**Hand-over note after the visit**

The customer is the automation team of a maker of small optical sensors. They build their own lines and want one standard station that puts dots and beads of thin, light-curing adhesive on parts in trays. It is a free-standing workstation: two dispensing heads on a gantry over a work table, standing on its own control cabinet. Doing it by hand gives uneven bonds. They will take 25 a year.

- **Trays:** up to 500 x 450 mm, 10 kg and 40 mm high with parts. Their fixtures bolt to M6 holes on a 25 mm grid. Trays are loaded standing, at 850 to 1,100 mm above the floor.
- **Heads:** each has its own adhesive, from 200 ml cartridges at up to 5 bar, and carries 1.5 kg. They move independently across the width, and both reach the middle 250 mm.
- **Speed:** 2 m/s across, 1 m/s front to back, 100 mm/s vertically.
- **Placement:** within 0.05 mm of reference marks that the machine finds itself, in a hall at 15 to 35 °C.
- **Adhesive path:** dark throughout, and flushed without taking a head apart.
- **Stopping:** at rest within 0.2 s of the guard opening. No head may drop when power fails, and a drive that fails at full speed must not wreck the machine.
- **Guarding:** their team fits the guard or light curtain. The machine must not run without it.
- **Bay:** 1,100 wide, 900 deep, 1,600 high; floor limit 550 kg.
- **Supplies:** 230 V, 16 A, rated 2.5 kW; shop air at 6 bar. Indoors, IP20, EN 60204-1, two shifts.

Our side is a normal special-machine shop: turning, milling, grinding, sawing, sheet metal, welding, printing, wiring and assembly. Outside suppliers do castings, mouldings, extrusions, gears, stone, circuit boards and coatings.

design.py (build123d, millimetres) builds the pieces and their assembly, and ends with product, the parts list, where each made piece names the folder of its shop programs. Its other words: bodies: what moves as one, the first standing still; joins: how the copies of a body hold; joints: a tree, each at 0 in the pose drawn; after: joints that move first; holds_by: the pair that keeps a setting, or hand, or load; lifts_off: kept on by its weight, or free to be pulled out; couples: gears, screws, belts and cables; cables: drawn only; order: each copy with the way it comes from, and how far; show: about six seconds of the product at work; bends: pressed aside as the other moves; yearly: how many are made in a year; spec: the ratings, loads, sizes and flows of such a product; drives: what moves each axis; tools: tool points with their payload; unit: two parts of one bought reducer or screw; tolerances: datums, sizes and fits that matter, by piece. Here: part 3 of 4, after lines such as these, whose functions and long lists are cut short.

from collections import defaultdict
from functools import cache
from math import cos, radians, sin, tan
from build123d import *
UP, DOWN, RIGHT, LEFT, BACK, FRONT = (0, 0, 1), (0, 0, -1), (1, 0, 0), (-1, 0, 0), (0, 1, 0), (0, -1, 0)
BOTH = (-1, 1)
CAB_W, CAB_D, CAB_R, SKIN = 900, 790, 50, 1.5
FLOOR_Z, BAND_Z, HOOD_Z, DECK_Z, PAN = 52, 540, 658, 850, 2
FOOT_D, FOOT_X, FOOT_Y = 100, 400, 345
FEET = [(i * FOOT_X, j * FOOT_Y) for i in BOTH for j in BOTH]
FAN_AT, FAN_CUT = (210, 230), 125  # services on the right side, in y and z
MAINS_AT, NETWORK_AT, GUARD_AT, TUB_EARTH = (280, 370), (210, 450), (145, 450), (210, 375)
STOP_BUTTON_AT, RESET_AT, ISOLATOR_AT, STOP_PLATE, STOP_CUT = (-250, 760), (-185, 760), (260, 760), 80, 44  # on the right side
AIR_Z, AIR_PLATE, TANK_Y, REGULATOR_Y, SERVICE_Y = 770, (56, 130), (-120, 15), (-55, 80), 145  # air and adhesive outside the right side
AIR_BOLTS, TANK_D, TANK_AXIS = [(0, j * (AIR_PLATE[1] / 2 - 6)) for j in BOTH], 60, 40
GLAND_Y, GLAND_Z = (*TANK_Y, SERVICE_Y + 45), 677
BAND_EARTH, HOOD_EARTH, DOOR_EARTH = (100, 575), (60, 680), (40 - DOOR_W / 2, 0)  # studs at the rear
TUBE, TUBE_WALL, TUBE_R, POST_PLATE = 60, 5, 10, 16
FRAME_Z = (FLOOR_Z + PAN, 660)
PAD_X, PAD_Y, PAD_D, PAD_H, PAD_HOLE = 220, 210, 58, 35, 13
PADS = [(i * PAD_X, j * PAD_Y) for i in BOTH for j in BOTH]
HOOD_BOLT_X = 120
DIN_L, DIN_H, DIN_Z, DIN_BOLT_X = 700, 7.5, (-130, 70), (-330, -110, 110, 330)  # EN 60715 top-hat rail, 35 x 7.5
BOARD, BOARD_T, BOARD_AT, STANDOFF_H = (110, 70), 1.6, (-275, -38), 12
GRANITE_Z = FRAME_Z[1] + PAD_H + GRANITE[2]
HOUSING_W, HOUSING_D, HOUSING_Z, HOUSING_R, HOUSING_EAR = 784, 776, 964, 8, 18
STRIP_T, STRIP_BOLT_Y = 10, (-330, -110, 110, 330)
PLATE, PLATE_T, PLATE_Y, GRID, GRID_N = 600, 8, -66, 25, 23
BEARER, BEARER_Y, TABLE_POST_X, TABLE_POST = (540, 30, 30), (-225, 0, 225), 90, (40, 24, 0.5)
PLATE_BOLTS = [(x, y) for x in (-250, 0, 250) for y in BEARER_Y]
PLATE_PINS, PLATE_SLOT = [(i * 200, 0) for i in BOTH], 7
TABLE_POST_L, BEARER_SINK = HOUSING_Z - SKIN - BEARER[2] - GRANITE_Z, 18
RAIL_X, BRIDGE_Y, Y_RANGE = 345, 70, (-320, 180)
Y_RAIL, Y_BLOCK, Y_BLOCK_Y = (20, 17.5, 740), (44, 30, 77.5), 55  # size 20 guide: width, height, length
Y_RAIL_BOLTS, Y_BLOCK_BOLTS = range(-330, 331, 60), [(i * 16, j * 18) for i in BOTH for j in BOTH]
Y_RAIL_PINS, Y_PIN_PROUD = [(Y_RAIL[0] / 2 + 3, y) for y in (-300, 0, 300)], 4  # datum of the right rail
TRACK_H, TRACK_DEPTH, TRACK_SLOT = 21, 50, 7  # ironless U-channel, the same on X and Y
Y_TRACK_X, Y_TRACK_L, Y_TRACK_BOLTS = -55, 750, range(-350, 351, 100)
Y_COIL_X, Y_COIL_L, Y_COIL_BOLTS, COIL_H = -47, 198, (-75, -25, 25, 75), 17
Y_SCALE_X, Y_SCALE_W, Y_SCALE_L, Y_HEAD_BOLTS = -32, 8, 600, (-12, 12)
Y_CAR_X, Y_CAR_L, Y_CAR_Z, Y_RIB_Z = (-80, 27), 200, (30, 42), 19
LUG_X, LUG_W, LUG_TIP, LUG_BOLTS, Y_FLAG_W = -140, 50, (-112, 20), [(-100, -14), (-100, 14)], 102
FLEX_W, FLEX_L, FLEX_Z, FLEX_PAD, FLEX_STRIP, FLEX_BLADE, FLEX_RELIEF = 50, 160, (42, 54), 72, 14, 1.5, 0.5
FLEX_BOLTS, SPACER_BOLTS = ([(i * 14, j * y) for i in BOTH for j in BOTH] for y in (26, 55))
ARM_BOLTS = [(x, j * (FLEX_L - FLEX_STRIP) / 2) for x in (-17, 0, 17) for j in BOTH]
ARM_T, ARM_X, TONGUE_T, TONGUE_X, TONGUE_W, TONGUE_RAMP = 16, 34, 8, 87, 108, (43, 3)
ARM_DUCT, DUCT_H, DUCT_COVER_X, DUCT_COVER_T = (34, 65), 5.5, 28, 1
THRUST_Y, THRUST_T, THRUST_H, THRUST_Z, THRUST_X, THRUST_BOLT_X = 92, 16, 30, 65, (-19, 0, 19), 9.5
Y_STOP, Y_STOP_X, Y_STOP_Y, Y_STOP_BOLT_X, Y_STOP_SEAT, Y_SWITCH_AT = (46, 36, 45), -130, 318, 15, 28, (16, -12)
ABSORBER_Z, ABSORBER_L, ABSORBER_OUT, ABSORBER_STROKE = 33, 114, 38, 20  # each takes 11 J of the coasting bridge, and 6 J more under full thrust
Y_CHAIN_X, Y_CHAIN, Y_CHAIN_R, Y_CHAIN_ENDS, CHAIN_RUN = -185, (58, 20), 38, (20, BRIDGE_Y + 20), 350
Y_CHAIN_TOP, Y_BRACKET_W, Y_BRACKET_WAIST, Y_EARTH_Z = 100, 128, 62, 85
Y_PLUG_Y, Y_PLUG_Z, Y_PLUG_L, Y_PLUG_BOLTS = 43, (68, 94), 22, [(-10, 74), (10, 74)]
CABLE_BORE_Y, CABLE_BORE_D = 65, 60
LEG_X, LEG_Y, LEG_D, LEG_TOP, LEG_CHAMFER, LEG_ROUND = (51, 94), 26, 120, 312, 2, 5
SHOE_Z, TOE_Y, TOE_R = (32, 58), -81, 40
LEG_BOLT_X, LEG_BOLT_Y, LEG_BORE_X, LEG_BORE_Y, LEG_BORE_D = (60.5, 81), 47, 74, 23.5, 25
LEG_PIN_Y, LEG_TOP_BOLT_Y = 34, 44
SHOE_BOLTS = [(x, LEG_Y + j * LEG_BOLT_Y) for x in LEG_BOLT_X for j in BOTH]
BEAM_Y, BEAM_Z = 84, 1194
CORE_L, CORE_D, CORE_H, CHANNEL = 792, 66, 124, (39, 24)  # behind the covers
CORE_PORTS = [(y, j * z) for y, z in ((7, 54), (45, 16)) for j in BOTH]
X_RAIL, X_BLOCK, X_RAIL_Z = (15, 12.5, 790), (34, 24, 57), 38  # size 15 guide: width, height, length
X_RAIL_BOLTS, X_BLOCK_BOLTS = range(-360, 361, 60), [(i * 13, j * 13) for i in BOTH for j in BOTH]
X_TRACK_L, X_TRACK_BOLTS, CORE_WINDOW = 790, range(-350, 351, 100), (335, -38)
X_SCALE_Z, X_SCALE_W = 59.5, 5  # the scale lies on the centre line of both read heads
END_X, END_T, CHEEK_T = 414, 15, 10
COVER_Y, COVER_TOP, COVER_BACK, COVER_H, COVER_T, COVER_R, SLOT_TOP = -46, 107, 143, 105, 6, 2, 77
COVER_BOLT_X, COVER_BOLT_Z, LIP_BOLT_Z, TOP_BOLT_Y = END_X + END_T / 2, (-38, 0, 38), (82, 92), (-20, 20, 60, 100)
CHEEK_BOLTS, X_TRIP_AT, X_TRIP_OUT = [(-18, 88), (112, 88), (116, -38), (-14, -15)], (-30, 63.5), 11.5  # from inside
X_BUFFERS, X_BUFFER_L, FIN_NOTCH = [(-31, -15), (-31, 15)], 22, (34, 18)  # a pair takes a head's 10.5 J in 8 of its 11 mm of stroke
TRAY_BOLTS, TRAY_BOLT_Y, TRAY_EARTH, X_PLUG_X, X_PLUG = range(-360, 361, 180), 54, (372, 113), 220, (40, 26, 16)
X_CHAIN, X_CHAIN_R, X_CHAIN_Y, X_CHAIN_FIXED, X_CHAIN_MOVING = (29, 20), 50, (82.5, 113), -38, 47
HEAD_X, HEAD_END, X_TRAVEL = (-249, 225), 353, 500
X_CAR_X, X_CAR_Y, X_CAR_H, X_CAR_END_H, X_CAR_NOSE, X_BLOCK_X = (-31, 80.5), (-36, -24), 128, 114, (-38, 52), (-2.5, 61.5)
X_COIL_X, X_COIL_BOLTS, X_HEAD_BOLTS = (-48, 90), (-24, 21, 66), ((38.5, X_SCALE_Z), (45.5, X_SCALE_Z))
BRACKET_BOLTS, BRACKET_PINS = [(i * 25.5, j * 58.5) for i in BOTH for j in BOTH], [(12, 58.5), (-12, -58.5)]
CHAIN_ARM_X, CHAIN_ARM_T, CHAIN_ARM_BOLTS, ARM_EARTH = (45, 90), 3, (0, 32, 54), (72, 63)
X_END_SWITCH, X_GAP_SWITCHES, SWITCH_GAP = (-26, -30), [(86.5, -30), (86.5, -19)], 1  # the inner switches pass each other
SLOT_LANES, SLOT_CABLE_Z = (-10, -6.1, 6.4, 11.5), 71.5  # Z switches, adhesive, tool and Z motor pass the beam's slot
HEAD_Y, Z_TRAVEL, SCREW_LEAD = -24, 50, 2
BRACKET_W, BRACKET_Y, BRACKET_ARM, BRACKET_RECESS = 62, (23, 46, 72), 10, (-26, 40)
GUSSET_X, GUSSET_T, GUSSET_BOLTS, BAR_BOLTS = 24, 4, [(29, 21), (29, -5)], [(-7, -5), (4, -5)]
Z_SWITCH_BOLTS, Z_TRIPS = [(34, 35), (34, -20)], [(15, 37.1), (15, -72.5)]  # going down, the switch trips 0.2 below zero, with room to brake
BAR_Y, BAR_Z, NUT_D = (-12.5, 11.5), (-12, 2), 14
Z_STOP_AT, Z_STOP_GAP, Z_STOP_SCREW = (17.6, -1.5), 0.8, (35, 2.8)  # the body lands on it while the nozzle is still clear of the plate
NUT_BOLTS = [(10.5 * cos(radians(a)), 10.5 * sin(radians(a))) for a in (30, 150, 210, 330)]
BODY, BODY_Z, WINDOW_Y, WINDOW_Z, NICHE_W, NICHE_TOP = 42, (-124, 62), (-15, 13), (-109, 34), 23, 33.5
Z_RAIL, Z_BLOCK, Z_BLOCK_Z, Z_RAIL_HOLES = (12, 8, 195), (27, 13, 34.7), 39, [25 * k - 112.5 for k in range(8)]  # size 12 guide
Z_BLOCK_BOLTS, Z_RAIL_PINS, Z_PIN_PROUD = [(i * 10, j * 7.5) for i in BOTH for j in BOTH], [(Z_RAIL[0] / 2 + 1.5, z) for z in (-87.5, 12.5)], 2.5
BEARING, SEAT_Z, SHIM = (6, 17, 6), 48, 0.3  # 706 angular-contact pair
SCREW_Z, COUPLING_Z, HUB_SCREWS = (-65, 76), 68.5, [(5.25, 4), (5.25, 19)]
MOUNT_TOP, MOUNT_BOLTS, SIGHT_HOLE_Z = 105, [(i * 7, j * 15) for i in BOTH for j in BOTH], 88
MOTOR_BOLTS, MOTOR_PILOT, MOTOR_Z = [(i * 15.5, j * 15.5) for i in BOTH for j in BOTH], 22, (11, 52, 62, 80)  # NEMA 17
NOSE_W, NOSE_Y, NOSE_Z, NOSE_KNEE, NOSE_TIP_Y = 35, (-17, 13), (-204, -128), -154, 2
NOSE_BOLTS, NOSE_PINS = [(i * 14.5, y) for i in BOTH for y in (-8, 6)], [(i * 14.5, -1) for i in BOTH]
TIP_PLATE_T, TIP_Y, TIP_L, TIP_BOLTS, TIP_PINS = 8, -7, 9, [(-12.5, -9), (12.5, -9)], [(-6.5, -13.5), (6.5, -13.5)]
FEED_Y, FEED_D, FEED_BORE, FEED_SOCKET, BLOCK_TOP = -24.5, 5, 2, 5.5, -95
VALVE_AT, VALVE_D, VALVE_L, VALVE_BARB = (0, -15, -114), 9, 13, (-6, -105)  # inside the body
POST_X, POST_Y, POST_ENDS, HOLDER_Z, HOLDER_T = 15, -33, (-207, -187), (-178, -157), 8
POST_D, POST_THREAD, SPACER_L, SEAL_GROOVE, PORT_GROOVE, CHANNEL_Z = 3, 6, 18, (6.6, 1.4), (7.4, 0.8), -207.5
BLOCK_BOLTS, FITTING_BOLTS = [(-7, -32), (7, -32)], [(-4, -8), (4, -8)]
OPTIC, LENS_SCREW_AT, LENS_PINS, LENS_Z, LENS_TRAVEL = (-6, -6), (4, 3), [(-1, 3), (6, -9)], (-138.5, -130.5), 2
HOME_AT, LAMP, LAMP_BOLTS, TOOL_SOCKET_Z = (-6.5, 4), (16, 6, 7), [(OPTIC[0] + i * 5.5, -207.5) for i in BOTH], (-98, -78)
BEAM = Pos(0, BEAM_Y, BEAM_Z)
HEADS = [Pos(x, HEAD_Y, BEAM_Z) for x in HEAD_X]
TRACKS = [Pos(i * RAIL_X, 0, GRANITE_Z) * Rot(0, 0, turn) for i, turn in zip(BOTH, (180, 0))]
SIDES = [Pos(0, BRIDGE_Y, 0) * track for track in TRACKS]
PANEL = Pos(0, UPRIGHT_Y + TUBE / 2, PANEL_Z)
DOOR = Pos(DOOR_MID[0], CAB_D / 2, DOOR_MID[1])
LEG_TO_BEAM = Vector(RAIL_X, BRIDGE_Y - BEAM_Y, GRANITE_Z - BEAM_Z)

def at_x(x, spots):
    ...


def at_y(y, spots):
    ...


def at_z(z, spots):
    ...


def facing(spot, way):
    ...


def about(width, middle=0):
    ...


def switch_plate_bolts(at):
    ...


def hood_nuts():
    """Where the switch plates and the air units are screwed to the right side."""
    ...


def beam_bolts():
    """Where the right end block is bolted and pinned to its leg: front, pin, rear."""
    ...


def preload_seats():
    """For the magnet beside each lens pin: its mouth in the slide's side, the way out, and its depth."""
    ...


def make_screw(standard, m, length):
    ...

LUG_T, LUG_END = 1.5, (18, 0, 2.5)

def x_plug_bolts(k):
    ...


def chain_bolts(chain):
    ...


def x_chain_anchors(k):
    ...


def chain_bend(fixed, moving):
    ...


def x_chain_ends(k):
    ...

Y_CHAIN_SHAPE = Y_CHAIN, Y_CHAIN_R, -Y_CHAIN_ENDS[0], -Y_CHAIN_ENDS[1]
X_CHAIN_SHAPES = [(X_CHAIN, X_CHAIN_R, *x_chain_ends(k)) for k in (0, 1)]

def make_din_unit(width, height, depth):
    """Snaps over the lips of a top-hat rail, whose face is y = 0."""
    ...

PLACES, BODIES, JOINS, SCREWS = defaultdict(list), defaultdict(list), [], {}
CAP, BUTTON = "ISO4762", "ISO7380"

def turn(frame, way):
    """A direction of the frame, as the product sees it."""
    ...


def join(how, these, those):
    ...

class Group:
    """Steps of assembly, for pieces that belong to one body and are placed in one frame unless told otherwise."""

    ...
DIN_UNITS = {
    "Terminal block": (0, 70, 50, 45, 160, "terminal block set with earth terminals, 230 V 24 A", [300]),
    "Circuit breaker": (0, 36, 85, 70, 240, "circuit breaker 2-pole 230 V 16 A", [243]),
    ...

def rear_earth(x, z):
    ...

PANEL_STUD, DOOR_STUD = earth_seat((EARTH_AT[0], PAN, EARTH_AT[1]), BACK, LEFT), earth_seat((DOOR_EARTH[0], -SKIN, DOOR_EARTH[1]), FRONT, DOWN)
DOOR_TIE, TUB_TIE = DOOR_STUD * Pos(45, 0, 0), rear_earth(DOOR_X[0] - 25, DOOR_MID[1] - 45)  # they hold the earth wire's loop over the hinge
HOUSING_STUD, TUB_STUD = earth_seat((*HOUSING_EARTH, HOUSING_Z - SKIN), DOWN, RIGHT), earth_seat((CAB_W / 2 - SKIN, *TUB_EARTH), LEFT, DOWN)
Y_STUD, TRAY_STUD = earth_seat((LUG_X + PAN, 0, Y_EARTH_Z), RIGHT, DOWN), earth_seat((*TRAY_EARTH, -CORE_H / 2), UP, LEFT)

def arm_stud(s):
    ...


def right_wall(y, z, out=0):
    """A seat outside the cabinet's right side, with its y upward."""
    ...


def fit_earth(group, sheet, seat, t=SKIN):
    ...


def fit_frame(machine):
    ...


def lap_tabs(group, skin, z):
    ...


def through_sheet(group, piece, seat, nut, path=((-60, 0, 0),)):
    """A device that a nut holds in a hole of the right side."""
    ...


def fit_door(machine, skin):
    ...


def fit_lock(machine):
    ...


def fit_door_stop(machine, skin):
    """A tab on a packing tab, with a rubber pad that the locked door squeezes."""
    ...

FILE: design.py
def fit_hood(machine):
    hood = machine.sub("hood")
    upper = hood.put("Upper skin", UP, 20, [Pos(0, 0, HOOD_Z)])
    lap_tabs(hood, upper, HOOD_Z)
    join("press", hood.put("Clinch nut M4", LEFT, 10, [facing(spot, LEFT) for spot in at_x(CAB_W / 2 - SKIN, hood_nuts())]), upper)
    for j, angle in zip(BOTH, (180, 0)):
        join("weld", hood.put("Hood bracket", (0, -j, 0), 20, [Pos(i * HOOD_BOLT_X, j * FOOT_Y, FRAME_Z[1]) * Rot(0, 0, angle) for i in BOTH]), upper)
    join("weld", hood.put("Deck", UP, 20, [Pos(0, 0, DECK_Z - PAN)]), upper)  # TIG, ground flush
    fit_earth(hood, upper, rear_earth(*HOOD_EARTH))
    hood.put("Side strip", UP, 20, [Pos(i * (HOUSING_W - STRIP_T) / 2, 0, DECK_Z) for i in BOTH])
    hood.screw(BUTTON, 4, 8, [(i * (HOUSING_W - STRIP_T) / 2, y, DECK_Z - PAN) for i in BOTH for y in STRIP_BOLT_Y], DOWN)
    through_sheet(hood, "Reset button", right_wall(*RESET_AT), "Locknut M22")
    for y in GLAND_Y:
        through_sheet(hood, "Hose gland", right_wall(y, GLAND_Z), "Locknut M12")
    machine.take(hood, UP, 240)
    machine.screw(BUTTON, 5, 10, [(i * HOOD_BOLT_X, j * FOOT_Y, FRAME_Z[1] + PAN) for i in BOTH for j in BOTH], UP)
    for piece, at in (("Emergency stop button", STOP_BUTTON_AT), ("Main isolator", ISOLATOR_AT)):
        switch = machine.sub(piece.lower())
        switch.put("Stop button plate", RIGHT, 20, [right_wall(*at)])
        through_sheet(switch, piece, right_wall(*at, SKIN), "Locknut M22")
        machine.take(switch, RIGHT, 60)
        machine.screw(BUTTON, 4, 6, at_x(CAB_W / 2 + SKIN, switch_plate_bolts(at)), RIGHT)
    for piece, ys in (("Adhesive tank", TANK_Y), ("Air regulator", REGULATOR_Y), ("Air service unit", [SERVICE_Y])):
        machine.put(piece, RIGHT, 20, [right_wall(y, AIR_Z) for y in ys])
        machine.screw(BUTTON, 4, 6, [(CAB_W / 2 + PAN, y + u, AIR_Z + v) for y in ys for u, v in AIR_BOLTS], RIGHT)


def fit_cabinet(machine):
    pan = machine.put("Floor pan", UP, 20, [Pos(0, 0, FLOOR_Z)])
    skin = machine.put("Lower skin", UP, 20, [Pos(0, 0, FLOOR_Z)])
    join("weld", pan, skin)  # TIG, stitched
    lap_tabs(machine, skin, BAND_Z)
    fit_door_stop(machine, skin)
    fit_door(machine, skin)
    fit_earth(machine, skin, TUB_STUD)
    join("glue", machine.put("Cable tie mount", FRONT, 10, [TUB_TIE]), skin)
    machine.take(fit_frame(machine), UP, BAND_Z)
    for k, (x, y) in enumerate(FEET):
        feet = machine.sub(f"foot {k + 1}", frame=Pos(x, y, 0))
        feet.put("Levelling foot", UP, 20)
        feet.put("Foot nut", UP, 70, [Pos(0, 0, FLOOR_Z - 14.8)])
        machine.take(feet, DOWN, 60)
    join("snap", machine.put("Filter fan", RIGHT, 80, [right_wall(*FAN_AT)]), skin)
    for piece, at, nut in (("Mains gland", MAINS_AT, "Locknut M16"), ("Network socket", NETWORK_AT, "Locknut M22"), ("Guard socket", GUARD_AT, "Locknut M22")):
        through_sheet(machine, piece, right_wall(*at), nut, [(-90, 0, 0), (0, 0, 500)])  # nuts from above, between the cross rails
    fit_lock(machine)
    band = machine.sub("band")
    fit_earth(band, band.put("Belt band", UP, 20, [Pos(0, 0, BAND_Z)]), rear_earth(*BAND_EARTH))
    machine.take(band, UP, 330)
    fit_hood(machine)


def fit_y_axis(machine):
    stage = machine.sub("granite")
    granite = stage.put("Granite base", UP, 20, [Pos(0, 0, GRANITE_Z)])
    join("press", stage.put("Dowel 6x16", UP, 20, [Pos(RAIL_X + x, y, GRANITE_Z + Y_PIN_PROUD - 16) for x, y in Y_RAIL_PINS]), granite)
    for i, track, moving in zip(BOTH, TRACKS, SIDES):
        fixed, on = stage.on("base", track), stage.on("bridge", moving)
        fixed.put("Y rail", UP, 30)
        fixed.screw(CAP, 5, 20, [(0, y, Y_RAIL[1] - 8.5) for y in Y_RAIL_BOLTS], UP)
        fixed.put("Y magnet track", UP, 30)
        fixed.screw(CAP, 4, 25, [(Y_TRACK_X - 45, y, TRACK_H - 5) for y in Y_TRACK_BOLTS], UP)
        join("glue", fixed.put("Y scale", UP, 30, [Pos(Y_SCALE_X, 0, 0)]), granite)
        for j, angle in zip(BOTH, (180, 0)):
            on.put("Y block", (0, j, 0), 450, [Pos(0, j * Y_BLOCK_Y, 0) * Rot(0, 0, angle)])
        car, top = on.sub(f"Y carriage {'left' if i < 0 else 'right'}"), Y_CAR_Z[1]
        car.put("Y carriage", UP, 20)
        car.put("Y coil", DOWN, 20)
        car.screw(CAP, 4, 25, [(Y_COIL_X, y, top - 5) for y in Y_COIL_BOLTS], UP)
        car.put("Y read head", DOWN, 20)
        car.screw(CAP, 3, 25, [(Y_SCALE_X, y, top - 4) for y in Y_HEAD_BOLTS], UP)
        on.take(car, (0, i, 0), 440)
        on.screw(CAP, 5, 12, [(u, j * Y_BLOCK_Y + v, top - 6) for j in BOTH for u, v in Y_BLOCK_BOLTS], UP)
        on.put("Flexure plate" if i < 0 else "Bridge spacer", UP, 30)
        on.screw(CAP, 5, 16, at_z(FLEX_Z[1] - 6, FLEX_BOLTS if i < 0 else SPACER_BOLTS), UP)
        for j, angle in zip(BOTH, (180, 0)):
            stop = stage.on("base", track * Pos(Y_STOP_X, j * Y_STOP_Y, 0) * Rot(0, 0, angle))
            stop.put("Y stop", UP, 50)
            stop.screw(CAP, 6, 40, [(k * Y_STOP_BOLT_X, 0, Y_STOP_SEAT) for k in BOTH], UP)
            stop.put("Shock absorber", BACK, ABSORBER_OUT + Y_STOP[1] + 10, [facing((0, -Y_STOP[1] / 2 - ABSORBER_OUT, ABSORBER_Z), FRONT)])
            stop.put("Locknut M14", BACK, 50, [Plane((0, Y_STOP[1] / 2, ABSORBER_Z), RIGHT, BACK).location])
            stop.put("Limit switch", UP, 20, [Pos(j * Y_SWITCH_AT[0], Y_SWITCH_AT[1], Y_STOP[2]) * Rot(0, 0, -90 * j)])
            stop.screw(CAP, 3, 12, [(j * Y_SWITCH_AT[0], Y_SWITCH_AT[1], Y_STOP[2] + 8)], UP)
        x = i * (RAIL_X + Y_CHAIN_X)
        end = stage.copies("Y chain end", [Pos(x, BRIDGE_Y, GRANITE_Z + Y_CHAIN_TOP) * Rot(0, 0, -90)], "bridge")
        stage.step(stage.copies("Y cable chain", [Pos(x, 0, GRANITE_Z) * Rot(0, 0, -90)]) + end, UP, 120)
        stage.screw(CAP, 4, 12, [(x + u, Y_CHAIN_ENDS[0] + 6, GRANITE_Z + 2.5) for u in about(Y_CHAIN[0] + 12)], UP)
        bracket = on.sub(f"Y chain bracket {'left' if i < 0 else 'right'}")
        fit_earth(bracket, bracket.put("Y chain bracket", UP, 20), Y_STUD, PAN)
        bracket.put("Y plug", RIGHT, 20, [Pos(LUG_X + PAN, i * Y_PLUG_Y, 0)])
        bracket.screw(BUTTON, 4, 8, [(LUG_X, i * Y_PLUG_Y + y, z) for y, z in Y_PLUG_BOLTS], LEFT)
        on.take(bracket, UP, 70)
        on.screw(CAP, 4, 12, at_z(top + PAN, LUG_BOLTS), UP)
        on.screw(BUTTON, 4, 6, [(Y_CHAIN_X + u, 0, Y_CHAIN_TOP + PAN) for u in chain_bolts(Y_CHAIN)], UP)
    machine.take(stage, UP, 200)
    machine.put("Washer M16", UP, 30, [Pos(x, y, GRANITE_Z) for x, y in PADS])  # the spindles level the granite, and centre the tongues over the side strips
    machine.put("Foot nut", UP, 30, [Pos(x, y, GRANITE_Z + 3) for x, y in PADS])

def fit_legs(machine):
    for i, hand in zip(BOTH, ("Left", "Right")):
        flip = lambda spots: [(i * x, y) for x, y in spots]
        on = machine.on("bridge", Pos(i * RAIL_X, BRIDGE_Y, GRANITE_Z))
        leg, z = on.sub(f"{hand.lower()} leg"), FLEX_Z[1]
        leg.put("Leg", UP, 20, [Pos(0, LEG_Y, 0) * Rot(0, 0, 90 - 90 * i)])
        arm = leg.put(f"{hand} bridge arm", DOWN, 30)  # the leg's harness is laid into the open duct now
        leg.put("Duct cover", DOWN, 20, [Pos(0, LEG_Y, z - DUCT_COVER_T) * Rot(0, 0, 90 - 90 * i)])
        leg.put(f"{hand} leg shoe", DOWN, 20)
        leg.screw(CAP, 6, 40, at_z(SHOE_Z[0] + 7, flip(SHOE_BOLTS)), DOWN)
        join("press", leg.put("Dowel 6x16", UP, 20, [Pos(i * LEG_BOLT_X[0], LEG_Y - LEG_PIN_Y, LEG_TOP - 8)]), [f"Leg-{len(PLACES['Leg'])}"])
        for j in BOTH if i < 0 else ():
            join("glue", leg.put("Carbide pad", (0, j, 0), 10, [facing((x, j * FLEX_L / 2, THRUST_Z), (0, j, 0)) for x in THRUST_X]), arm)
        on.take(leg, UP, 60)
        on.screw(CAP, 5, 20, at_z(z + ARM_T - 6, flip(ARM_BOLTS)), UP)
        for j in BOTH if i < 0 else ():
            flange = on.sub(f"thrust flange {'front' if j < 0 else 'rear'}")
            flange.put("Thrust flange", UP, 20, [Pos(0, j * THRUST_Y, Y_CAR_Z[1])])
            flange.put("Thrust screw", (0, j, 0), 30, [facing((x, j * (THRUST_Y + THRUST_T / 2), THRUST_Z), (0, j, 0)) for x in THRUST_X])
            on.take(flange, UP, 50)
            on.screw(CAP, 5, 40, [(k * THRUST_BOLT_X, j * THRUST_Y, Y_CAR_Z[1] + THRUST_H) for k in BOTH], UP)


def fit_table(machine):
    posts = [(i * TABLE_POST_X, PLATE_Y + y) for i in BOTH for y in BEARER_Y]
    machine.put("Table post", UP, 130, [Pos(x, y, GRANITE_Z) for x, y in posts])
    bearers = machine.put("Table bearer", UP, 50, [Pos(0, PLATE_Y + y, GRANITE_Z + TABLE_POST_L) for y in BEARER_Y])
    join("press", machine.put("Dowel 6x16", UP, 20, [Pos(x, PLATE_Y + y, HOUSING_Z - SKIN - 8) for x, y in PLATE_PINS]), bearers[1:2])
    machine.screw(CAP, 8, 140, at_z(HOUSING_Z - SKIN - BEARER_SINK, posts), UP)
    cover = machine.sub("housing")
    housing = cover.put("Table housing", UP, 20, [Pos(0, 0, HOUSING_Z)])
    fit_earth(cover, housing, HOUSING_STUD)
    for hand in ("Left", "Right"):
        join("glue", cover.put(f"{hand} slot seal", DOWN, 60), housing)
    machine.take(cover, UP, 320)
    machine.put("Work plate", UP, 200, [Pos(0, PLATE_Y, HOUSING_Z)])
    machine.screw(CAP, 4, 12, [(x, PLATE_Y + y, HOUSING_Z + PLATE_T - 4.5) for x, y in PLATE_BOLTS], UP)


def along_beam(x, z):
    return Plane((x, 0, z), UP, FRONT).location


def fit_beam(machine):
    beam, low = machine.sub("beam", "bridge", BEAM), -CORE_H / 2
    core = beam.put("Beam core", UP, 20)
    beam.put("X magnet track", FRONT, 60)
    beam.screw(CAP, 4, 16, [(x, CHANNEL[0] + 8, 0) for x in X_TRACK_BOLTS], BACK)
    beam.put("X rail", FRONT, 30, [along_beam(0, j * X_RAIL_Z) for j in BOTH])
    beam.screw(CAP, 4, 16, [(x, 5.3 - X_RAIL[1], j * X_RAIL_Z) for x in X_RAIL_BOLTS for j in BOTH], FRONT)
    join("glue", beam.put("X scale", FRONT, 20, [along_beam(0, X_SCALE_Z)]), core)
    for k, s in enumerate((1, -1)):
        for x in X_BLOCK_X[::-1]:
            beam.put("X block", (-s, 0, 0), 330, [along_beam(HEAD_X[k] + s * x, j * X_RAIL_Z) for j in BOTH], f"carriage {k + 1}")
    for i, hand in zip(BOTH, ("Left", "Right")):
        beam.put(f"{hand} end block", (i, 0, 0), 40)
        beam.screw(CAP, 6, 40, at_x(i * (END_X + END_T - 6.5), CORE_PORTS), (i, 0, 0))
        beam.put(f"{hand} end plate", (i, 0, 0), 20)
        for spots in (CHEEK_BOLTS[:-1], CHEEK_BOLTS[-1:]):  # from above, and the last from the front
            beam.screw(CAP, 4, 20, at_x(i * END_X, spots), (-i, 0, 0))
    tray = beam.sub("chain tray")
    fit_earth(tray, tray.put("Chain tray", UP, 20), TRAY_STUD)
    tray.put("X plug", UP, 20, [Pos(i * X_PLUG_X, y, low) for i, y in zip(BOTH, X_CHAIN_Y)])
    tray.screw(BUTTON, 4, 6, at_z(low - SKIN, x_plug_bolts(0) + x_plug_bolts(1)), DOWN)
    beam.take(tray, DOWN, 30)
    beam.screw(BUTTON, 4, 8, [(x, TRAY_BOLT_Y, low - SKIN) for x in TRAY_BOLTS], DOWN)
    for k, s in enumerate((1, -1)):
        hand, lane = ("Left", "Right")[k], Pos(0, X_CHAIN_Y[k], 0) * Rot(0, 0, 90 - 90 * s)
        end = beam.copies("X chain end", [lane * Pos(x_chain_ends(k)[1] + 20, 0, X_CAR_H / 2)], f"carriage {k + 1}")
        beam.step(beam.copies(f"{hand} X cable chain", [lane * Pos(0, 0, low)]) + end, UP, 150)
        beam.screw(BUTTON, 4, 6, at_z(low - SKIN, x_chain_anchors(k)), DOWN)
    for k, s in enumerate((1, -1)):
        on, (y0, y1), top = beam.on(f"carriage {k + 1}", BEAM * Pos(HEAD_X[k], 0, 0)), X_CAR_Y, X_CAR_H / 2
        car, over = on.sub(f"X carriage {k + 1}"), Rot(0, 90 - 90 * s, 0)
        plate = car.put("Carriage plate", UP, 20, [over])
        car.put("X coil", BACK, 20, [over])
        car.screw(CAP, 4, 12, [(s * x, y0 + 5, 0) for x in X_COIL_BOLTS], FRONT)
        car.put("X read head", BACK, 20, [Pos(s * (X_HEAD_BOLTS[0][0] + 3.5), y1, X_HEAD_BOLTS[0][1])])
        car.screw(CAP, 3, 12, [(s * x, y0 + 5, z) for x, z in X_HEAD_BOLTS], FRONT)
        for piece, (x, z) in zip(("Dowel 3x10", "Diamond pin"), BRACKET_PINS):
            join("press", car.put(piece, FRONT, 20, [Plane((x, y0 + 5, z), (x, 0, z), FRONT).location]), plate)
        car.put("X buffer", (s, 0, 0), 20, [facing(spot, (s, 0, 0)) for spot in at_x(s * X_CAR_X[1], X_BUFFERS)])  # they meet those of the other carriage
        on.take(car, FRONT, 70)
        on.screw(CAP, 4, 12, [(s * (x + u), y0 + 5, j * X_RAIL_Z + v) for x in X_BLOCK_X for j in BOTH for u, v in X_BLOCK_BOLTS], FRONT)
        reach, y, z = on.sub(f"chain arm {k + 1}"), (y0 + y1) / 2, top + CHAIN_ARM_T
        arm = reach.put("Chain arm", UP, 20, [Pos(0, 0, top + CHAIN_ARM_T / 2) * over])
        fit_earth(reach, arm, arm_stud(s), CHAIN_ARM_T)
        on.take(reach, UP, 50)
        on.put("Cable clip", UP, 50, [Pos(CHAIN_ARM_BOLTS[0], y, z)])
        on.screw(BUTTON, 3, 10, [(CHAIN_ARM_BOLTS[0], y, z + 1)], UP)
        on.screw(BUTTON, 3, 8, [(s * x, y, z) for x in CHAIN_ARM_BOLTS[1:]], UP)
        on.screw(BUTTON, 4, 8, [(s * (X_CHAIN_MOVING + 20), X_CHAIN_Y[k] + v, z) for v in chain_bolts(X_CHAIN)], UP)
        switches = [(s * u, v) for u, v in (X_END_SWITCH, X_GAP_SWITCHES[k])]
        on.put("Switch washer", UP, 50, [Pos(u, v, z) for u, v in switches])
        for piece, (u, v), angle in zip(("Limit switch", "Gap switch"), switches, (90, -90)):
            on.put(piece, UP, 50, [Pos(u, v, z + SWITCH_GAP) * Rot(0, 0, s * angle)])
        on.screw(CAP, 3, 12, at_z(z + SWITCH_GAP + 8, switches), UP)
        join("glue", on.put("Sensor junction box", UP, 50, [Pos(s * sum(CHAIN_ARM_X) / 2, 35, z)]), arm)  # with foam tape
    machine.take(beam, UP, 40)

    on = machine.on("bridge", BEAM)
    near, _, far = beam_bolts()
    on.screw(CAP, 8, 30, [(i * near[0], near[1], low + 16) for i in BOTH], UP)
    on.screw(CAP, 8, 100, [(i * far[0], far[1], -low - 40) for i in BOTH], UP)
    for i in BOTH:
        on.put("X buffer", (-i, 0, 0), 10, [facing(spot, (-i, 0, 0)) for spot in at_x(i * END_X, X_BUFFERS)])
        on.put("Nut M4", (-i, 0, 0), 20, [Plane((i * END_X, *X_TRIP_AT), BACK, (-i, 0, 0)).location])
        on.screw(CAP, 4, 20, [(i * (END_X - X_TRIP_OUT), *X_TRIP_AT)], (-i, 0, 0))  # its head trips the limit switch
    on.put("Front cover", FRONT, 30)
    on.screw(BUTTON, 4, 12, [(i * COVER_BOLT_X, COVER_Y, z) for i in BOTH for z in COVER_BOLT_Z], FRONT)
    on.put("Top cover", UP, 170)
    on.screw(BUTTON, 4, 8, [(i * COVER_BOLT_X, COVER_Y, z) for i in BOTH for z in LIP_BOLT_Z], FRONT)
    on.screw(BUTTON, 4, 8, [(i * COVER_BOLT_X, y, COVER_TOP) for i in BOTH for y in TOP_BOLT_Y], UP)


def fit_tool(head, n):
    tool, (z0, z1) = head.sub(f"tool {n}"), (NOSE_Z[1], BODY_Z[0])
    plate = tool.put("Tool plate", UP, 20)
    join("press", tool.put("Dowel 3x16", DOWN, 20, [Pos(x, y, z1 - 16) for x, y in LENS_PINS]), plate)
    focus = tool.sub(f"lens slide {n}", f"lens {n}")
    slide = focus.put("Lens slide", UP, 20)
    join("press", focus.put("Lens", DOWN, 20, [Pos(*OPTIC, LENS_Z[0])]), slide)
    join("press", focus.put("Home magnet", UP, 10, [Pos(*HOME_AT, LENS_Z[1] - 2)]), slide)
    for mouth, way, depth in preload_seats():
        join("press", focus.put("Preload magnet", way, 10, [facing(mouth, way) * Pos(0, 0, -depth)]), slide)
    tool.take(focus, DOWN, 20)
    motor = tool.sub(f"lens motor {n}", f"lens screw {n}")
    case, rotor = motor.copies("Lens stepper", [Pos(*LENS_SCREW_AT, z1)], head.body), motor.copies("Lens stepper rotor", [Pos(*LENS_SCREW_AT, z1)])
    motor.step(case + rotor, UP, 20)
    join("glue", motor.put("Lens screw", DOWN, 20, [Pos(*LENS_SCREW_AT, z1 - 16.5)]), rotor)
    tool.take(motor, UP, 30)
    join("glue", case + tool.put("Camera module", UP, 20, [Pos(*OPTIC, z1)]) + tool.put("Home sensor", UP, 20, [Pos(*HOME_AT, z0)]), plate)
    tool.put("O-ring 5x1", UP, 20, [Pos(0, FEED_Y, z1 + SEAL_GROOVE[1] / 2)])
    block = tool.sub(f"valve block {n}")
    block.put("Valve block", UP, 20)
    block.put("O-ring 5x1", BACK, 10, [facing(VALVE_AT, FRONT) * Pos(0, 0, PORT_GROOVE[1] / 2)])
    block.put("Dispensing valve", BACK, 20, [Pos(*VALVE_AT)])
    tool.take(block, UP, 20)
    tool.screw(CAP, 3, 10, at_z(z0, BLOCK_BOLTS), DOWN)
    for i, piece in zip(BOTH, ("Long post", "Short post")):
        tool.put("Post spacer", DOWN, 20, [Pos(i * POST_X, POST_Y, z0)])
        tool.put(piece, DOWN, 20, [Pos(i * POST_X, POST_Y, z0 - SPACER_L + POST_THREAD)])
    head.take(tool, DOWN, 170)
    nose = head.sub(f"nose {n}")
    seat = nose.put("Nose", UP, 20)
    for piece, (x, y) in zip(("Dowel 3x16", "Diamond pin 3x16"), NOSE_PINS):
        join("press", nose.put(piece, UP, 20, [Pos(x, y, z0 - 8)]), seat)
    for piece, (x, y) in zip(("Dowel 3x10", "Diamond pin"), TIP_PINS):
        join("press", nose.put(piece, DOWN, 20, [Plane((x, y, NOSE_Z[0] + 5), RIGHT, DOWN).location]), seat)
    head.take(nose, DOWN, 90)
    head.screw(CAP, 3, 25, at_z(WINDOW_Z[0], NOSE_BOLTS), UP)
    head.steps[-1]["travel"] = 200
    tube = head.put("Feed tube", DOWN, 110, [Pos(0, FEED_Y, NOSE_Z[0] - 1.5)])
    for i, z in ((1, HOLDER_Z[1]), (-1, HOLDER_Z[0])):
        holder = head.sub(f"tube holder {n}{'ab'[i < 0]}", frame=head.frame * Pos(0, FEED_Y, z + HOLDER_T))
        holder.put("Tube holder", UP, 20, [Pos(0, 0, -HOLDER_T / 2) * Rot(0, 90 - 90 * i, 0)])
        holder.step(holder.copies("Push-in fitting") + holder.copies("Fitting collar"), UP, 20)  # bored through: it grips the tube, which has no joint here
        holder.screw(CAP, 2, 6, at_z(1, FITTING_BOLTS), UP, bright=True)
        head.take(holder, DOWN, 80)
        head.put("Set screw M3x4", FRONT, 10, [facing((i * POST_X, POST_Y - 5.48, z + HOLDER_T / 2), FRONT)])
    tip = head.put("Tip plate", DOWN, 20)
    join("glue", tube, tip)  # sealed with anaerobic adhesive
    head.screw(CAP, 3, 10, at_z(NOSE_Z[0] - TIP_PLATE_T + 4, TIP_BOLTS), DOWN)
    head.put("Channel plug", FRONT, 10, [facing((0, FEED_Y - 5, CHANNEL_Z), FRONT)])  # with thread sealant
    head.put("Nozzle", DOWN, 20, [Pos(0, TIP_Y, NOSE_Z[0] - TIP_PLATE_T)])
    head.put("Camera lamp", BACK, 20)
    head.screw(CAP, 2, 10, at_y(NOSE_TIP_Y + LAMP[1], LAMP_BOLTS), BACK)


def fit_head(machine, k):
    n = k + 1
    head, still, spins = machine.sub(f"head {n}", f"head {n}", HEADS[k]), f"carriage {n}", f"Z screw {n}"
    body = head.put("Z body", UP, 20)
    head.screw(CAP, 2, 6, at_x(-BODY / 2, Z_TRIPS), LEFT)
    join("press", head.put("Dowel 3x10", BACK, 20, [facing(spot, FRONT) for spot in at_y(BODY / 2 + Z_PIN_PROUD, Z_RAIL_PINS)]), body)
    join("glue", head.put("Tool socket", FRONT, 40, [Pos(0, WINDOW_Y[1], 0)]), body)  # with foam tape
    fit_tool(head, n)
    drive, (length, high) = head.sub(f"ball screw {n}", still), Z_STOP_SCREW
    screw = drive.copies("Ball screw", body=spins)
    drive.step(screw + drive.copies("Ball nut"), UP, 20)  # the nut never leaves its screw
    drive.put("Nut bar", DOWN, 80)
    drive.screw(CAP, 3, 10, at_z(BAR_Z[1] + 4, NUT_BOLTS), UP)
    drive.put("Nut M4", UP, 20, [Pos(*Z_STOP_AT, BAR_Z[1]) * Rot(0, 0, 90)])
    drive.put("Stop screw", UP, length + 10, [Pos(*Z_STOP_AT, WINDOW_Z[1] - Z_STOP_GAP - high) * Rot(0, 0, 90)])
    head.take(drive, [(0, 0, WINDOW_Z[1] - 1 - SCREW_Z[1]), (6, -1, 0), (54, 0, 0)], 0)  # in through the side window, between the heads of the nose's screws, then up
    for z in (SEAT_Z, SEAT_Z + BEARING[2]):
        head.step(head.copies("Bearing inner ring", [Pos(0, 0, z)], spins) + head.copies("Bearing outer ring", [Pos(0, 0, z)]), UP, 40)
    head.put("Bearing locknut", UP, 30, [Pos(0, 0, SEAT_Z + 2 * BEARING[2])], spins)
    join("glue", head.put("Pane", FRONT, 10), body)  # with clear acrylic tape
    head.put("Bearing shim", UP, 30, [Pos(0, 0, SEAT_Z + 2 * BEARING[2])])
    head.put("Motor mount", UP, 30)
    head.screw(CAP, 3, 30, at_z(MOUNT_TOP - 20, MOUNT_BOLTS), UP)
    coupling, seat = head.put("Bellows coupling", UP, 50, [Pos(0, 0, COUPLING_Z)], spins), [Pos(0, 0, MOUNT_TOP)]
    rotor = head.copies("Z motor rotor", seat, spins)
    head.step([name for part in ("front flange", "stator", "rear flange", "cap") for name in head.copies(f"Z motor {part}", seat)] + rotor, UP, 30)
    join("clamp", coupling, screw + rotor)
    head.screw(CAP, 3, 70, at_z(MOUNT_TOP + MOTOR_Z[2] + 1, MOTOR_BOLTS), UP)

    back, rail_top = BODY / 2, BODY / 2 + Z_RAIL[1]
    upright = lambda z: Plane((0, back, z), RIGHT, BACK).location
    rail = head.put("Z rail", BACK, 20, [upright((Z_RAIL_HOLES[0] + Z_RAIL_HOLES[-1]) / 2)])
    head.screw(CAP, 3, 10, [(0, rail_top - 4.5, z) for z in Z_RAIL_HOLES[1:-1]], BACK)
    for j in BOTH[::-1]:
        head.put("Z block", DOWN, 200, [upright(j * Z_BLOCK_Z)], still)
    for end in (0, -1):
        hole = [facing((0, rail_top, Z_RAIL_HOLES[end]), BACK)]
        pin = head.copies("Rail stop pin", hole)
        head.step(pin + head.copies("Rail stop", hole), BACK, 10)
        join("press", pin, rail)
    head.put("Carriage bracket", BACK, 30, body=still)
    head.screw(CAP, 3, 10, [(u, BRACKET_Y[1] - 5, j * Z_BLOCK_Z + v) for j in BOTH for u, v in Z_BLOCK_BOLTS], BACK, still)
    for i in BOTH:
        head.put("Gusset", (i, 0, 0), 20, [Pos(i * (GUSSET_X + GUSSET_T / 2), 0, 0)], still)
        head.screw(BUTTON, 3, 10, at_x(i * (GUSSET_X + GUSSET_T), GUSSET_BOLTS + BAR_BOLTS), (i, 0, 0), still, bright=True)
    head.put("Limit switch", LEFT, 20, [Plane(spot, DOWN, LEFT).location for spot in at_x(-GUSSET_X, Z_SWITCH_BOLTS)], still)
    head.screw(CAP, 3, 12, at_x(-GUSSET_X - 8, Z_SWITCH_BOLTS), LEFT, still)
    machine.take(head, FRONT, 60)
    on = machine.on(still, HEADS[k])
    on.screw(CAP, 4, 50, at_y(BRACKET_Y[0] + 8, BRACKET_BOLTS), FRONT)


MACHINE = Group("machine")
fit_cabinet(MACHINE)
fit_y_axis(MACHINE)
fit_legs(MACHINE)
fit_table(MACHINE)
fit_beam(MACHINE)
for index in (0, 1):
    fit_head(MACHINE, index)


def placed(piece, shape):
    return [place * shape for place in PLACES[piece]]


def screws(piece):
    return placed(piece, make_screw(*SCREWS[piece]))


def din_units(piece):
    return placed(piece, make_din_unit(*DIN_UNITS[piece][1:4]))


# ==== Cables and hoses


def run(body, frame, corners, r):
    """Points and directions along a laid cable, whose corners are rounded to r."""
    points = [(frame * Pos(*corner)).position for corner in corners]
    ways = [(b - a).normalized() for a, b in zip(points, points[1:])]
    stops = [(points[0], ways[0])]
    for p, a, b in zip(points[1:], ways, ways[1:]):
        lead = r * tan(radians(a.get_angle(b)) / 2)
        stops += [(p - a * lead, a), (p + b * lead, b)]
    stops.append((points[-1], ways[-1]))
    kept = [stop for k, stop in enumerate(stops) if k == 0 or (stop[0] - stops[k - 1][0]).length > 1]
    return [[body, [round(v, 2) for v in p], [round(v, 3) for v in way]] for p, way in kept]


WORLD, BEND, DUCT_Y = Location(), 16, 270
LANES = (9.5, 5, 0, -5, -9.5, -14, -18.5)  # adhesive, Z motor, tool, X motor, X encoder, Y encoder and Y motor lie side by side
Y_RUN_Z, Y_PLUG_X, X_FLOOR_Z = 2 * Y_CHAIN_R + Y_CHAIN[1] / 2, about(Y_PLUG_L, LUG_X + PAN + Y_PLUG_L / 2), (X_CHAIN[1] - CORE_H) / 2


def cable(d, finish, *runs):
    return {"d": d, "finish": finish, "through": [point for part in runs for point in part]}


def twin(d, body, frame, corners, r):
    return [cable(d, finish, run(body, Pos(*[i * d / 2] * 3) * frame, corners, r)) for i, finish in zip(BOTH, ("brown rubber", "black rubber"))]


def socket(piece, copy=0, dx=0, dz=0):
    """A place on the front of a unit on the DIN rails."""
    row, _, _, depth, _, _, xs = DIN_UNITS[piece]
    return PANEL.position + Vector(xs[copy] + dx, PAN + DIN_H + depth, DIN_Z[row] + dz)


def board_socket(x, y):
    return PANEL.position + Vector(BOARD_AT[0] - x, STANDOFF_H + BOARD_T, BOARD_AT[1] + y)


def jumper(d, finish, a, b, y=DUCT_Y - 20):
    """From one socket in the cabinet to another."""
    a, b = Vector(a), Vector(b)
    return cable(d, finish, run("base", WORLD, [a, (a.X, y, a.Z), (b.X, y, b.Z), b], min(3.2 * d, 0.49 * Vector(a.X - b.X, 0, a.Z - b.Z).length)))


def riser(start, x, z=10, y=CABLE_BORE_Y, duct=DUCT_Y):
    """From a socket up through the granite."""
    return [start, (start.X, duct, start.Z), (x, duct, FRAME_Z[1] - 95), (x, duct, FRAME_Z[1] - 30), (x, y, FRAME_Z[1] - 30), (x, y, GRANITE_Z + z)]


def to_wall(d, finish, start, at, reach):
    """From a socket to a device in the right side of the tub."""
    x = CAB_W / 2 - 85
    return cable(d, finish, run("base", WORLD, [start, (start.X, DUCT_Y, start.Z), (x, DUCT_Y, at[1]), (x, *at), (CAB_W / 2 - reach, *at)], 3.2 * d))


def from_hood(d, finish, corners, end):
    """From the hood's right side, under the granite and down between the cross rails to a socket."""
    x, y, z = (PAD_X + FOOT_X) / 2 + 20, corners[-1][1], FRAME_Z[1] - TUBE - 8
    duct = y if y > PAD_Y else DUCT_Y
    return cable(d, finish, run("base", WORLD, [*corners, (x, y, GLAND_Z), (x, y, z), *[(x, duct, z)] * (duct != y), (end.X, duct, end.Z), end], 3.05 * d))


def behind_switch(y, z):
    """From the terminals of a 22 mm device down beside the granite."""
    return [(CAB_W / 2 + SKIN - 45, y, z), (CAB_W / 2 - 62, y, z), (CAB_W / 2 - 62, y, GLAND_Z)]


def round_bend(body, frame, size, r, fixed, moving, inward=0):
    """Through the bend of a chain, in the chain's frame."""
    x, low, r = chain_bend(fixed, moving), size[1] / 2 + inward, r - inward
    return run(body, frame, [(x, 0, low), (x + r, 0, low), (x + r, 0, low + 2 * r), (x, 0, low + 2 * r)], r)


def y_lane(lane):
    """A line's place across the Y chain, and its place along y behind the chain's end, in the frame of the right side."""
    return Y_CHAIN_X + 6.5 * (lane - 3), LEG_Y + LEG_BORE_Y + LANES[lane]


def on_bridge(i, corners, r=BEND):
    return run("bridge", Pos(i * RAIL_X, BRIDGE_Y, GRANITE_Z), [(i * u, v, w) for u, v, w in corners], r)


def through_y_chain(i, lane, lead, onward):
    """Up through the granite, round the bend of the Y chain, and out of its moving end."""
    u = y_lane(lane)[0]
    x, low = i * (RAIL_X + u), GRANITE_Z + Y_CHAIN[1] / 2
    rising = run("base", WORLD, lead(x) + [(x, Y_CHAIN_ENDS[0] - 5, low)], BEND)
    leaving = on_bridge(i, [(u, Y_CHAIN_ENDS[1] - BRIDGE_Y - 6, Y_RUN_Z), (u, onward[0][1], Y_RUN_Z), *onward])
    return rising + round_bend("base", Pos(x, 0, GRANITE_Z) * Rot(0, 0, -90), *Y_CHAIN_SHAPE) + leaving


def to_y_plug(i, lane, start):
    return through_y_chain(i, lane, lambda x: riser(start, x, duct=DUCT_Y + 5 * lane), [(Y_PLUG_X[0], y_lane(lane)[1], Y_RUN_Z)])


def up_the_leg(k, lane, onward):
    """Corners through the arm's duct, the leg and the core, and on along the tray through places in x and z."""
    y, low, v = y_lane(lane)[1], FLEX_Z[1] + DUCT_H / 2, X_CHAIN_Y[k] + LANES[lane] - LEG_TO_BEAM.Y
    x, z = CORE_WINDOW[0] + LANES[lane] - LEG_TO_BEAM.X, CORE_WINDOW[1] - 2 - LEG_TO_BEAM.Z
    tray = [(u - LEG_TO_BEAM.X, v, w - LEG_TO_BEAM.Z) for u, w in onward]
    return [(Y_PLUG_X[1] + 16, y, Y_RUN_Z), (-45, y, low), (LEG_BORE_X, y, low), (LEG_BORE_X, y, z), (x, y, z), (x, v, z), *tray]


def harness(k, lane):
    """From the Y plug to the X plug; it lies still, and isn't changed with the chains' cables."""
    x, z = X_PLUG_X + X_PLUG[0] / 2, CORE_WINDOW[1] - 2
    return on_bridge(BOTH[k], [(Y_PLUG_X[1], y_lane(lane)[1], Y_RUN_Z), *up_the_leg(k, lane, [(x + 65, z), (x + 25, X_FLOOR_Z), (x, X_FLOOR_Z)])])


def x_bend(k, lane, inward=0):
    return round_bend("bridge", BEAM * Pos(0, X_CHAIN_Y[k] + LANES[lane], -CORE_H / 2) * Rot(0, 0, 90 + 90 * BOTH[k]), *X_CHAIN_SHAPES[k], inward)


def from_x_plug(k, lane, inward=0):
    """From the X plug round the bend of the X chain."""
    spots = [(BOTH[k] * x, X_CHAIN_Y[k] + LANES[lane], X_FLOOR_Z + inward) for x in (X_PLUG_X - X_PLUG[0] / 2, -X_CHAIN_FIXED - 5)]
    return run("bridge", BEAM, spots, BEND) + x_bend(k, lane, inward)


def on_carriage(k, lane, corners, r=BEND):
    """From the moving end of the X chain onward; corners count x to the right of the head's axis."""
    s, v, z = -BOTH[k], X_CHAIN_Y[k] + LANES[lane], X_FLOOR_Z + 2 * X_CHAIN_R
    way = [(s * (X_CHAIN_MOVING + 5), v, z), (s * (X_CHAIN_MOVING - 15), v, z), (0, v, 84), (-s * 30, v, 84), (-s * 30, 40, 84), *corners]
    return run(f"carriage {k + 1}", BEAM * Pos(HEAD_X[k], 0, 0), way, r)


def through_slot(lane, turn, x, y, z):
    """Corners through the clip and the beam's slot, and down the right side of the bracket."""
    behind = HEAD_Y - BEAM_Y + y
    return [(lane, 15, 84), *at_z(SLOT_CABLE_Z, [(lane, -15), (lane, turn), (x, behind)]), (x, behind, z)]


def adhesive_hose(k):
    """One length of black hose from the tank's outlet to the valve's barb."""
    i, out, y, z, barb = BOTH[k], CAB_W / 2 + TANK_AXIS, TANK_Y[k], CORE_WINDOW[1] - 2, VALVE_BARB[0]
    lead = lambda x: [(out, y, AIR_Z - 60), (out, y, GLAND_Z), (x, y, GLAND_Z), (x, CABLE_BORE_Y, GLAND_Z), (x, CABLE_BORE_Y, GRANITE_Z + Y_CHAIN[1] / 2)]
    past_plugs = [(LUG_X + 10, Y_BRACKET_W / 2 + 6, Y_RUN_Z), *up_the_leg(k, 0, [(X_PLUG_X - 30, z), (X_PLUG_X - 90, X_FLOOR_Z), (-X_CHAIN_FIXED - 5, X_FLOOR_Z)])]
    loop = run(f"head {k + 1}", HEADS[k], [(35, 39, -100), (35, 39, -120), (27, barb, -120), (27, barb, -91), (0, barb, -91), (0, *VALVE_BARB)], 12.5)
    return cable(4, "black plastic", through_y_chain(i, 0, lead, past_plugs), x_bend(k, 0), on_carriage(k, 0, through_slot(SLOT_LANES[1], -54, 35, 39, -35), 12.5), loop)


def tool_leads(k):
    """From camera, lens stepper, home sensor, valve and lamp to the tool socket."""
    head, z, low, y = (f"head {k + 1}", HEADS[k]), BODY_Z[0], TOOL_SOCKET_Z[0], WINDOW_Y[1] - 3.5
    up = lambda x, v, w: [(x, v, w), (x, v, low - 10), (x, y, low - 5), (x, y, low)]
    lamp = [(OPTIC[0], NOSE_TIP_Y + 4, NOSE_Z[0] - 1), (OPTIC[0], NOSE_Y[1] + 3, NOSE_KNEE), (25, NOSE_Y[1] + 3, z - 14), (25, y, low - 5.5), (7, y, low - 5.5), (7, y, low)]
    return [
        cable(2.5, "black rubber", run(*head, [(-7.5, OPTIC[1], z + 5), (-7.5, OPTIC[1], low + 6), (-7.5, y - 3.5, low + 6)], 8)),
        *twin(1, *head, up(*LENS_SCREW_AT, z + 11), 3.5),
        *twin(1, *head, up(*HOME_AT, z + 8), 3.5),
        *twin(1, *head, [(-2, VALVE_AT[1] + VALVE_L, VALVE_AT[2]), *up(-2, 4, VALVE_AT[2])], 3.2),
        *twin(1, *head, lamp, 4),
    ]


def side_cables(k):
    i, s, n, head = BOTH[k], -BOTH[k], k + 1, HEADS[k]
    to_head, top, arm, (leads, _, tool, motor) = HEAD_Y - BEAM_Y, X_CAR_H / 2 + CHAIN_ARM_T, sum(CHAIN_ARM_X) / 2, SLOT_LANES
    carriage, box_top, drive = (f"carriage {n}", BEAM * Pos(HEAD_X[k], 0, 0)), top + 12, lambda copy, dz: socket("Servo drive", copy, dz=dz)
    lines = {  # lane: diameter, finish, socket in the cabinet
        1: (5, "black rubber", socket("Motion controller", dx=20 * i, dz=-20)), 2: (5, "black rubber", socket("Tool terminal", k, dz=18)),
        3: (5, "orange rubber", drive(k + 2, -25)), 4: (4, "violet rubber", drive(k + 2, -10)), 5: (4, "violet rubber", drive(k, -10)), 6: (5, "orange rubber", drive(k, -25)),
    }
    down_to = lambda lane, x: on_bridge(i, [*at_z(Y_RUN_Z, [(Y_PLUG_X[1], y_lane(lane)[1]), (Y_PLUG_X[1] + 12, y_lane(lane)[1]), (x - 25, 0), (x, 0)]), (x, 0, Y_RIB_Z)])
    between_blocks, plug = s * sum(X_BLOCK_X) / 2, (WINDOW_Y[1] - 3.5, sum(TOOL_SOCKET_Z) / 2)
    last_runs = {
        1: from_x_plug(k, 1) + on_carriage(k, 1, through_slot(motor, -44, 44, 54, 50), 15.5) + run(f"head {n}", head, [(44, 54, -5), (44, 54, -25), (36, 24, -25), (36, 24, 80), (10, 26, 130), (10, 26, MOUNT_TOP + MOTOR_Z[2] - 7)], 15.5),
        2: from_x_plug(k, 2) + on_carriage(k, 2, through_slot(tool, -48, 37, 46, -35), 15.5) + run(f"head {n}", head, [(37, 46, -105), (37, 46, -128), (29, plug[0], -128), (29, *plug), (9, *plug)], 15.5),
        3: from_x_plug(k, 3) + on_carriage(k, 3, [(s * 5, 0, 90), (between_blocks, -18, 90), (between_blocks, -18, COIL_H / 2)]),
        4: from_x_plug(k, 4) + on_carriage(k, 4, [(0, 25, 96), (s * arm, 25, 96), (s * arm, 25, box_top)], 13),
        5: down_to(5, Y_SCALE_X),
        6: down_to(6, Y_COIL_X),
    }
    cables = [adhesive_hose(k), *tool_leads(k)]
    for lane, (d, finish, start) in lines.items():
        cables += [cable(d, finish, to_y_plug(i, lane, start)), *([cable(d, finish, harness(k, lane))] if lane < 5 else []), cable(d, finish, last_runs[lane])]
    read = X_HEAD_BOLTS[0]
    cables.append(cable(4, "violet rubber", run(*carriage, [*at_z(top + 9.5, [(s * arm, 15), (s * arm, -10), (s * (read[0] - 1.5), -10)]), (s * (read[0] - 1.5), -10, read[1] + 4)], 12.5)))
    for (x, y), sign in zip((X_END_SWITCH, X_GAP_SWITCHES[k]), (1, -1)):  # X switches to the junction box
        end, port = s * (x + 5.5 * sign), s * (arm - 8 * sign)
        cables += twin(1.2, *carriage, [(end, y, top + SWITCH_GAP + 8), (end, y, top + 20), (port, 0, top + 20), (port, 45, top + 24), (port, 45, box_top)], 6)
    for lane, (y, z) in enumerate(Z_SWITCH_BOLTS):  # Z switches to the junction box
        x, v, behind, beside, port = -GUSSET_X - 4, to_head + y + 7, to_head + BRACKET_Y[1] + 4 + 3 * lane, -BRACKET_W / 2 - 2.5, s * (arm - 3 + 6 * lane)
        in_throat = at_y(behind, [(x, z), (x + 14, z), (x + 14, 48), (beside, 48)])
        cables += twin(1.2, *carriage, [(x, v, z), *in_throat, *at_z(SLOT_CABLE_Z, [(beside, behind), (leads, -42), (leads, -5)]), (port, 37, top + 30), (port, 37, box_top)], 4)
    for j in BOTH:  # Y switches to the input module
        bore, lane, tail, y, z = CABLE_BORE_Y + 12 + 4 * j, i * (RAIL_X + Y_STOP_X - 17), i * (RAIL_X + Y_STOP_X + Y_SWITCH_AT[0] - 7), Y_STOP_Y + Y_SWITCH_AT[1], GRANITE_Z + Y_STOP[2] + 4
        way = riser(socket("IO module", dx=10 * i, dz=20 + 8 * j), i * (RAIL_X + Y_CHAIN_X + 8), 10, bore, DUCT_Y - 8)
        way += [(lane, bore, GRANITE_Z + 10), (lane, j * (y - 70), GRANITE_Z + 10), (lane, j * (y - 25), z), (lane, j * y, z), (tail, j * y, z)]
        cables.append(cable(4, "grey rubber", run("base", WORLD, way, 12.5)))
    return cables

def earth_wires():
    """One wire from each stud of the cabinet to a terminal of its own."""
    def wire(k, seat, corners, *before):
        start, end = (seat * Pos(*LUG_END)).position, socket("Terminal block", dx=5 + 8 * (k % 3), dz=-8 + 16 * (k // 3))
        lead = start + Vector(turn(seat, RIGHT)) * (60 if before else 20)
        way = corners(lead)
        return cable(3, "green and yellow rubber", *before, run("base", WORLD, [start, lead, *way, (end.X, way[-1][1], end.Z), end], 10))

    inward, low = lambda p: [(p.X, DUCT_Y - 30, p.Z)], GRANITE_Z + 8
    x, y, under = RAIL_X + Y_CHAIN_X - 16, CABLE_BORE_Y + 20, FRAME_Z[1] - 30
    lift, rising = LUG_END[2], TUB_TIE * Rot(0, 0, 180)
    loop = run("door", DOOR * DOOR_STUD, [LUG_END, (75, 0, lift), (115, 0, 45)], 20) + run("base", rising, [(-75, 0, 45), (-35, 0, lift), (-22, 0, lift)], 20)
    return [
        wire(0, PANEL * PANEL_STUD, inward), wire(1, TUB_STUD, lambda p: [(p.X - 80, p.Y, p.Z), (p.X - 80, DUCT_Y - 30, p.Z)]),
        wire(2, rear_earth(*BAND_EARTH), inward), wire(3, rising * Pos(-30, 0, 0), inward, loop),
        wire(4, rear_earth(*HOOD_EARTH), lambda p: [(p.X, p.Y - 4, BAND_EARTH[1]), (p.X, DUCT_Y - 30, BAND_EARTH[1])]),
        wire(5, HOUSING_STUD, lambda p: [(x - 26, p.Y, low), (x - 26, y, low), (x, y, low), (x, y, under), (x, DUCT_Y - 10, under), (x, DUCT_Y - 10, under - 65)]),
    ]


def bridge_earths():
    """The plugs bring out the earth cores of the motor cables, to the Y carriages, the beam and the X carriages."""
    lug, wires = lambda seat: (seat * Pos(*LUG_END)).position, []
    for k, i in enumerate(BOTH):
        p, q, z, x = lug(Y_STUD), lug(arm_stud(-i)), X_FLOOR_Z + 2 * X_CHAIN_R - 4, -i * (X_CHAIN_MOVING - 22)
        under = (sum(Y_PLUG_X) / 2, Y_PLUG_Y)
        wires.append(on_bridge(i, [p, (p.X, p.Y, p.Z - 10), (*under, p.Z - 10), (*under, Y_PLUG_Z[0])], 9.5))
        rise = [(-i * (X_CHAIN_MOVING + 5), X_CHAIN_Y[k], z), (x, X_CHAIN_Y[k], z), (x, X_CHAIN_Y[k], q.Z), (x, q.Y, q.Z), q]
        wires.append(from_x_plug(k, 2, 4) + run(f"carriage {k + 1}", BEAM * Pos(HEAD_X[k], 0, 0), rise, 9.5))
    p = lug(TRAY_STUD)
    wires.append(run("bridge", BEAM, [p, (X_PLUG_X + X_PLUG[0] / 2, p.Y, p.Z)], BEND))
    return [cable(3, "green and yellow rubber", wire) for wire in wires]


def air_hoses():
    """Outside the right side: from the service unit to each regulator, and on to the lid of its tank."""
    hoses, wall = [], CAB_W / 2
    for x, z, y, tank in zip((wall + 8, wall + 20), (AIR_Z - 75, AIR_Z - 50), REGULATOR_Y, TANK_Y):
        port = SERVICE_Y - 22
        hoses.append(at_x(x, [(port, AIR_Z + 25), (port - 13, AIR_Z + 25), (port - 13, z), (y, z), (y, AIR_Z - 30)]))
        hoses.append(at_x(wall + TANK_AXIS, [(y - 16, AIR_Z + 10), (y - 16, AIR_Z + 74), (tank, AIR_Z + 74), (tank, AIR_Z + 58)]))
    return [cable(4, "blue plastic", run("base", WORLD, hose, 12.5)) for hose in hoses]
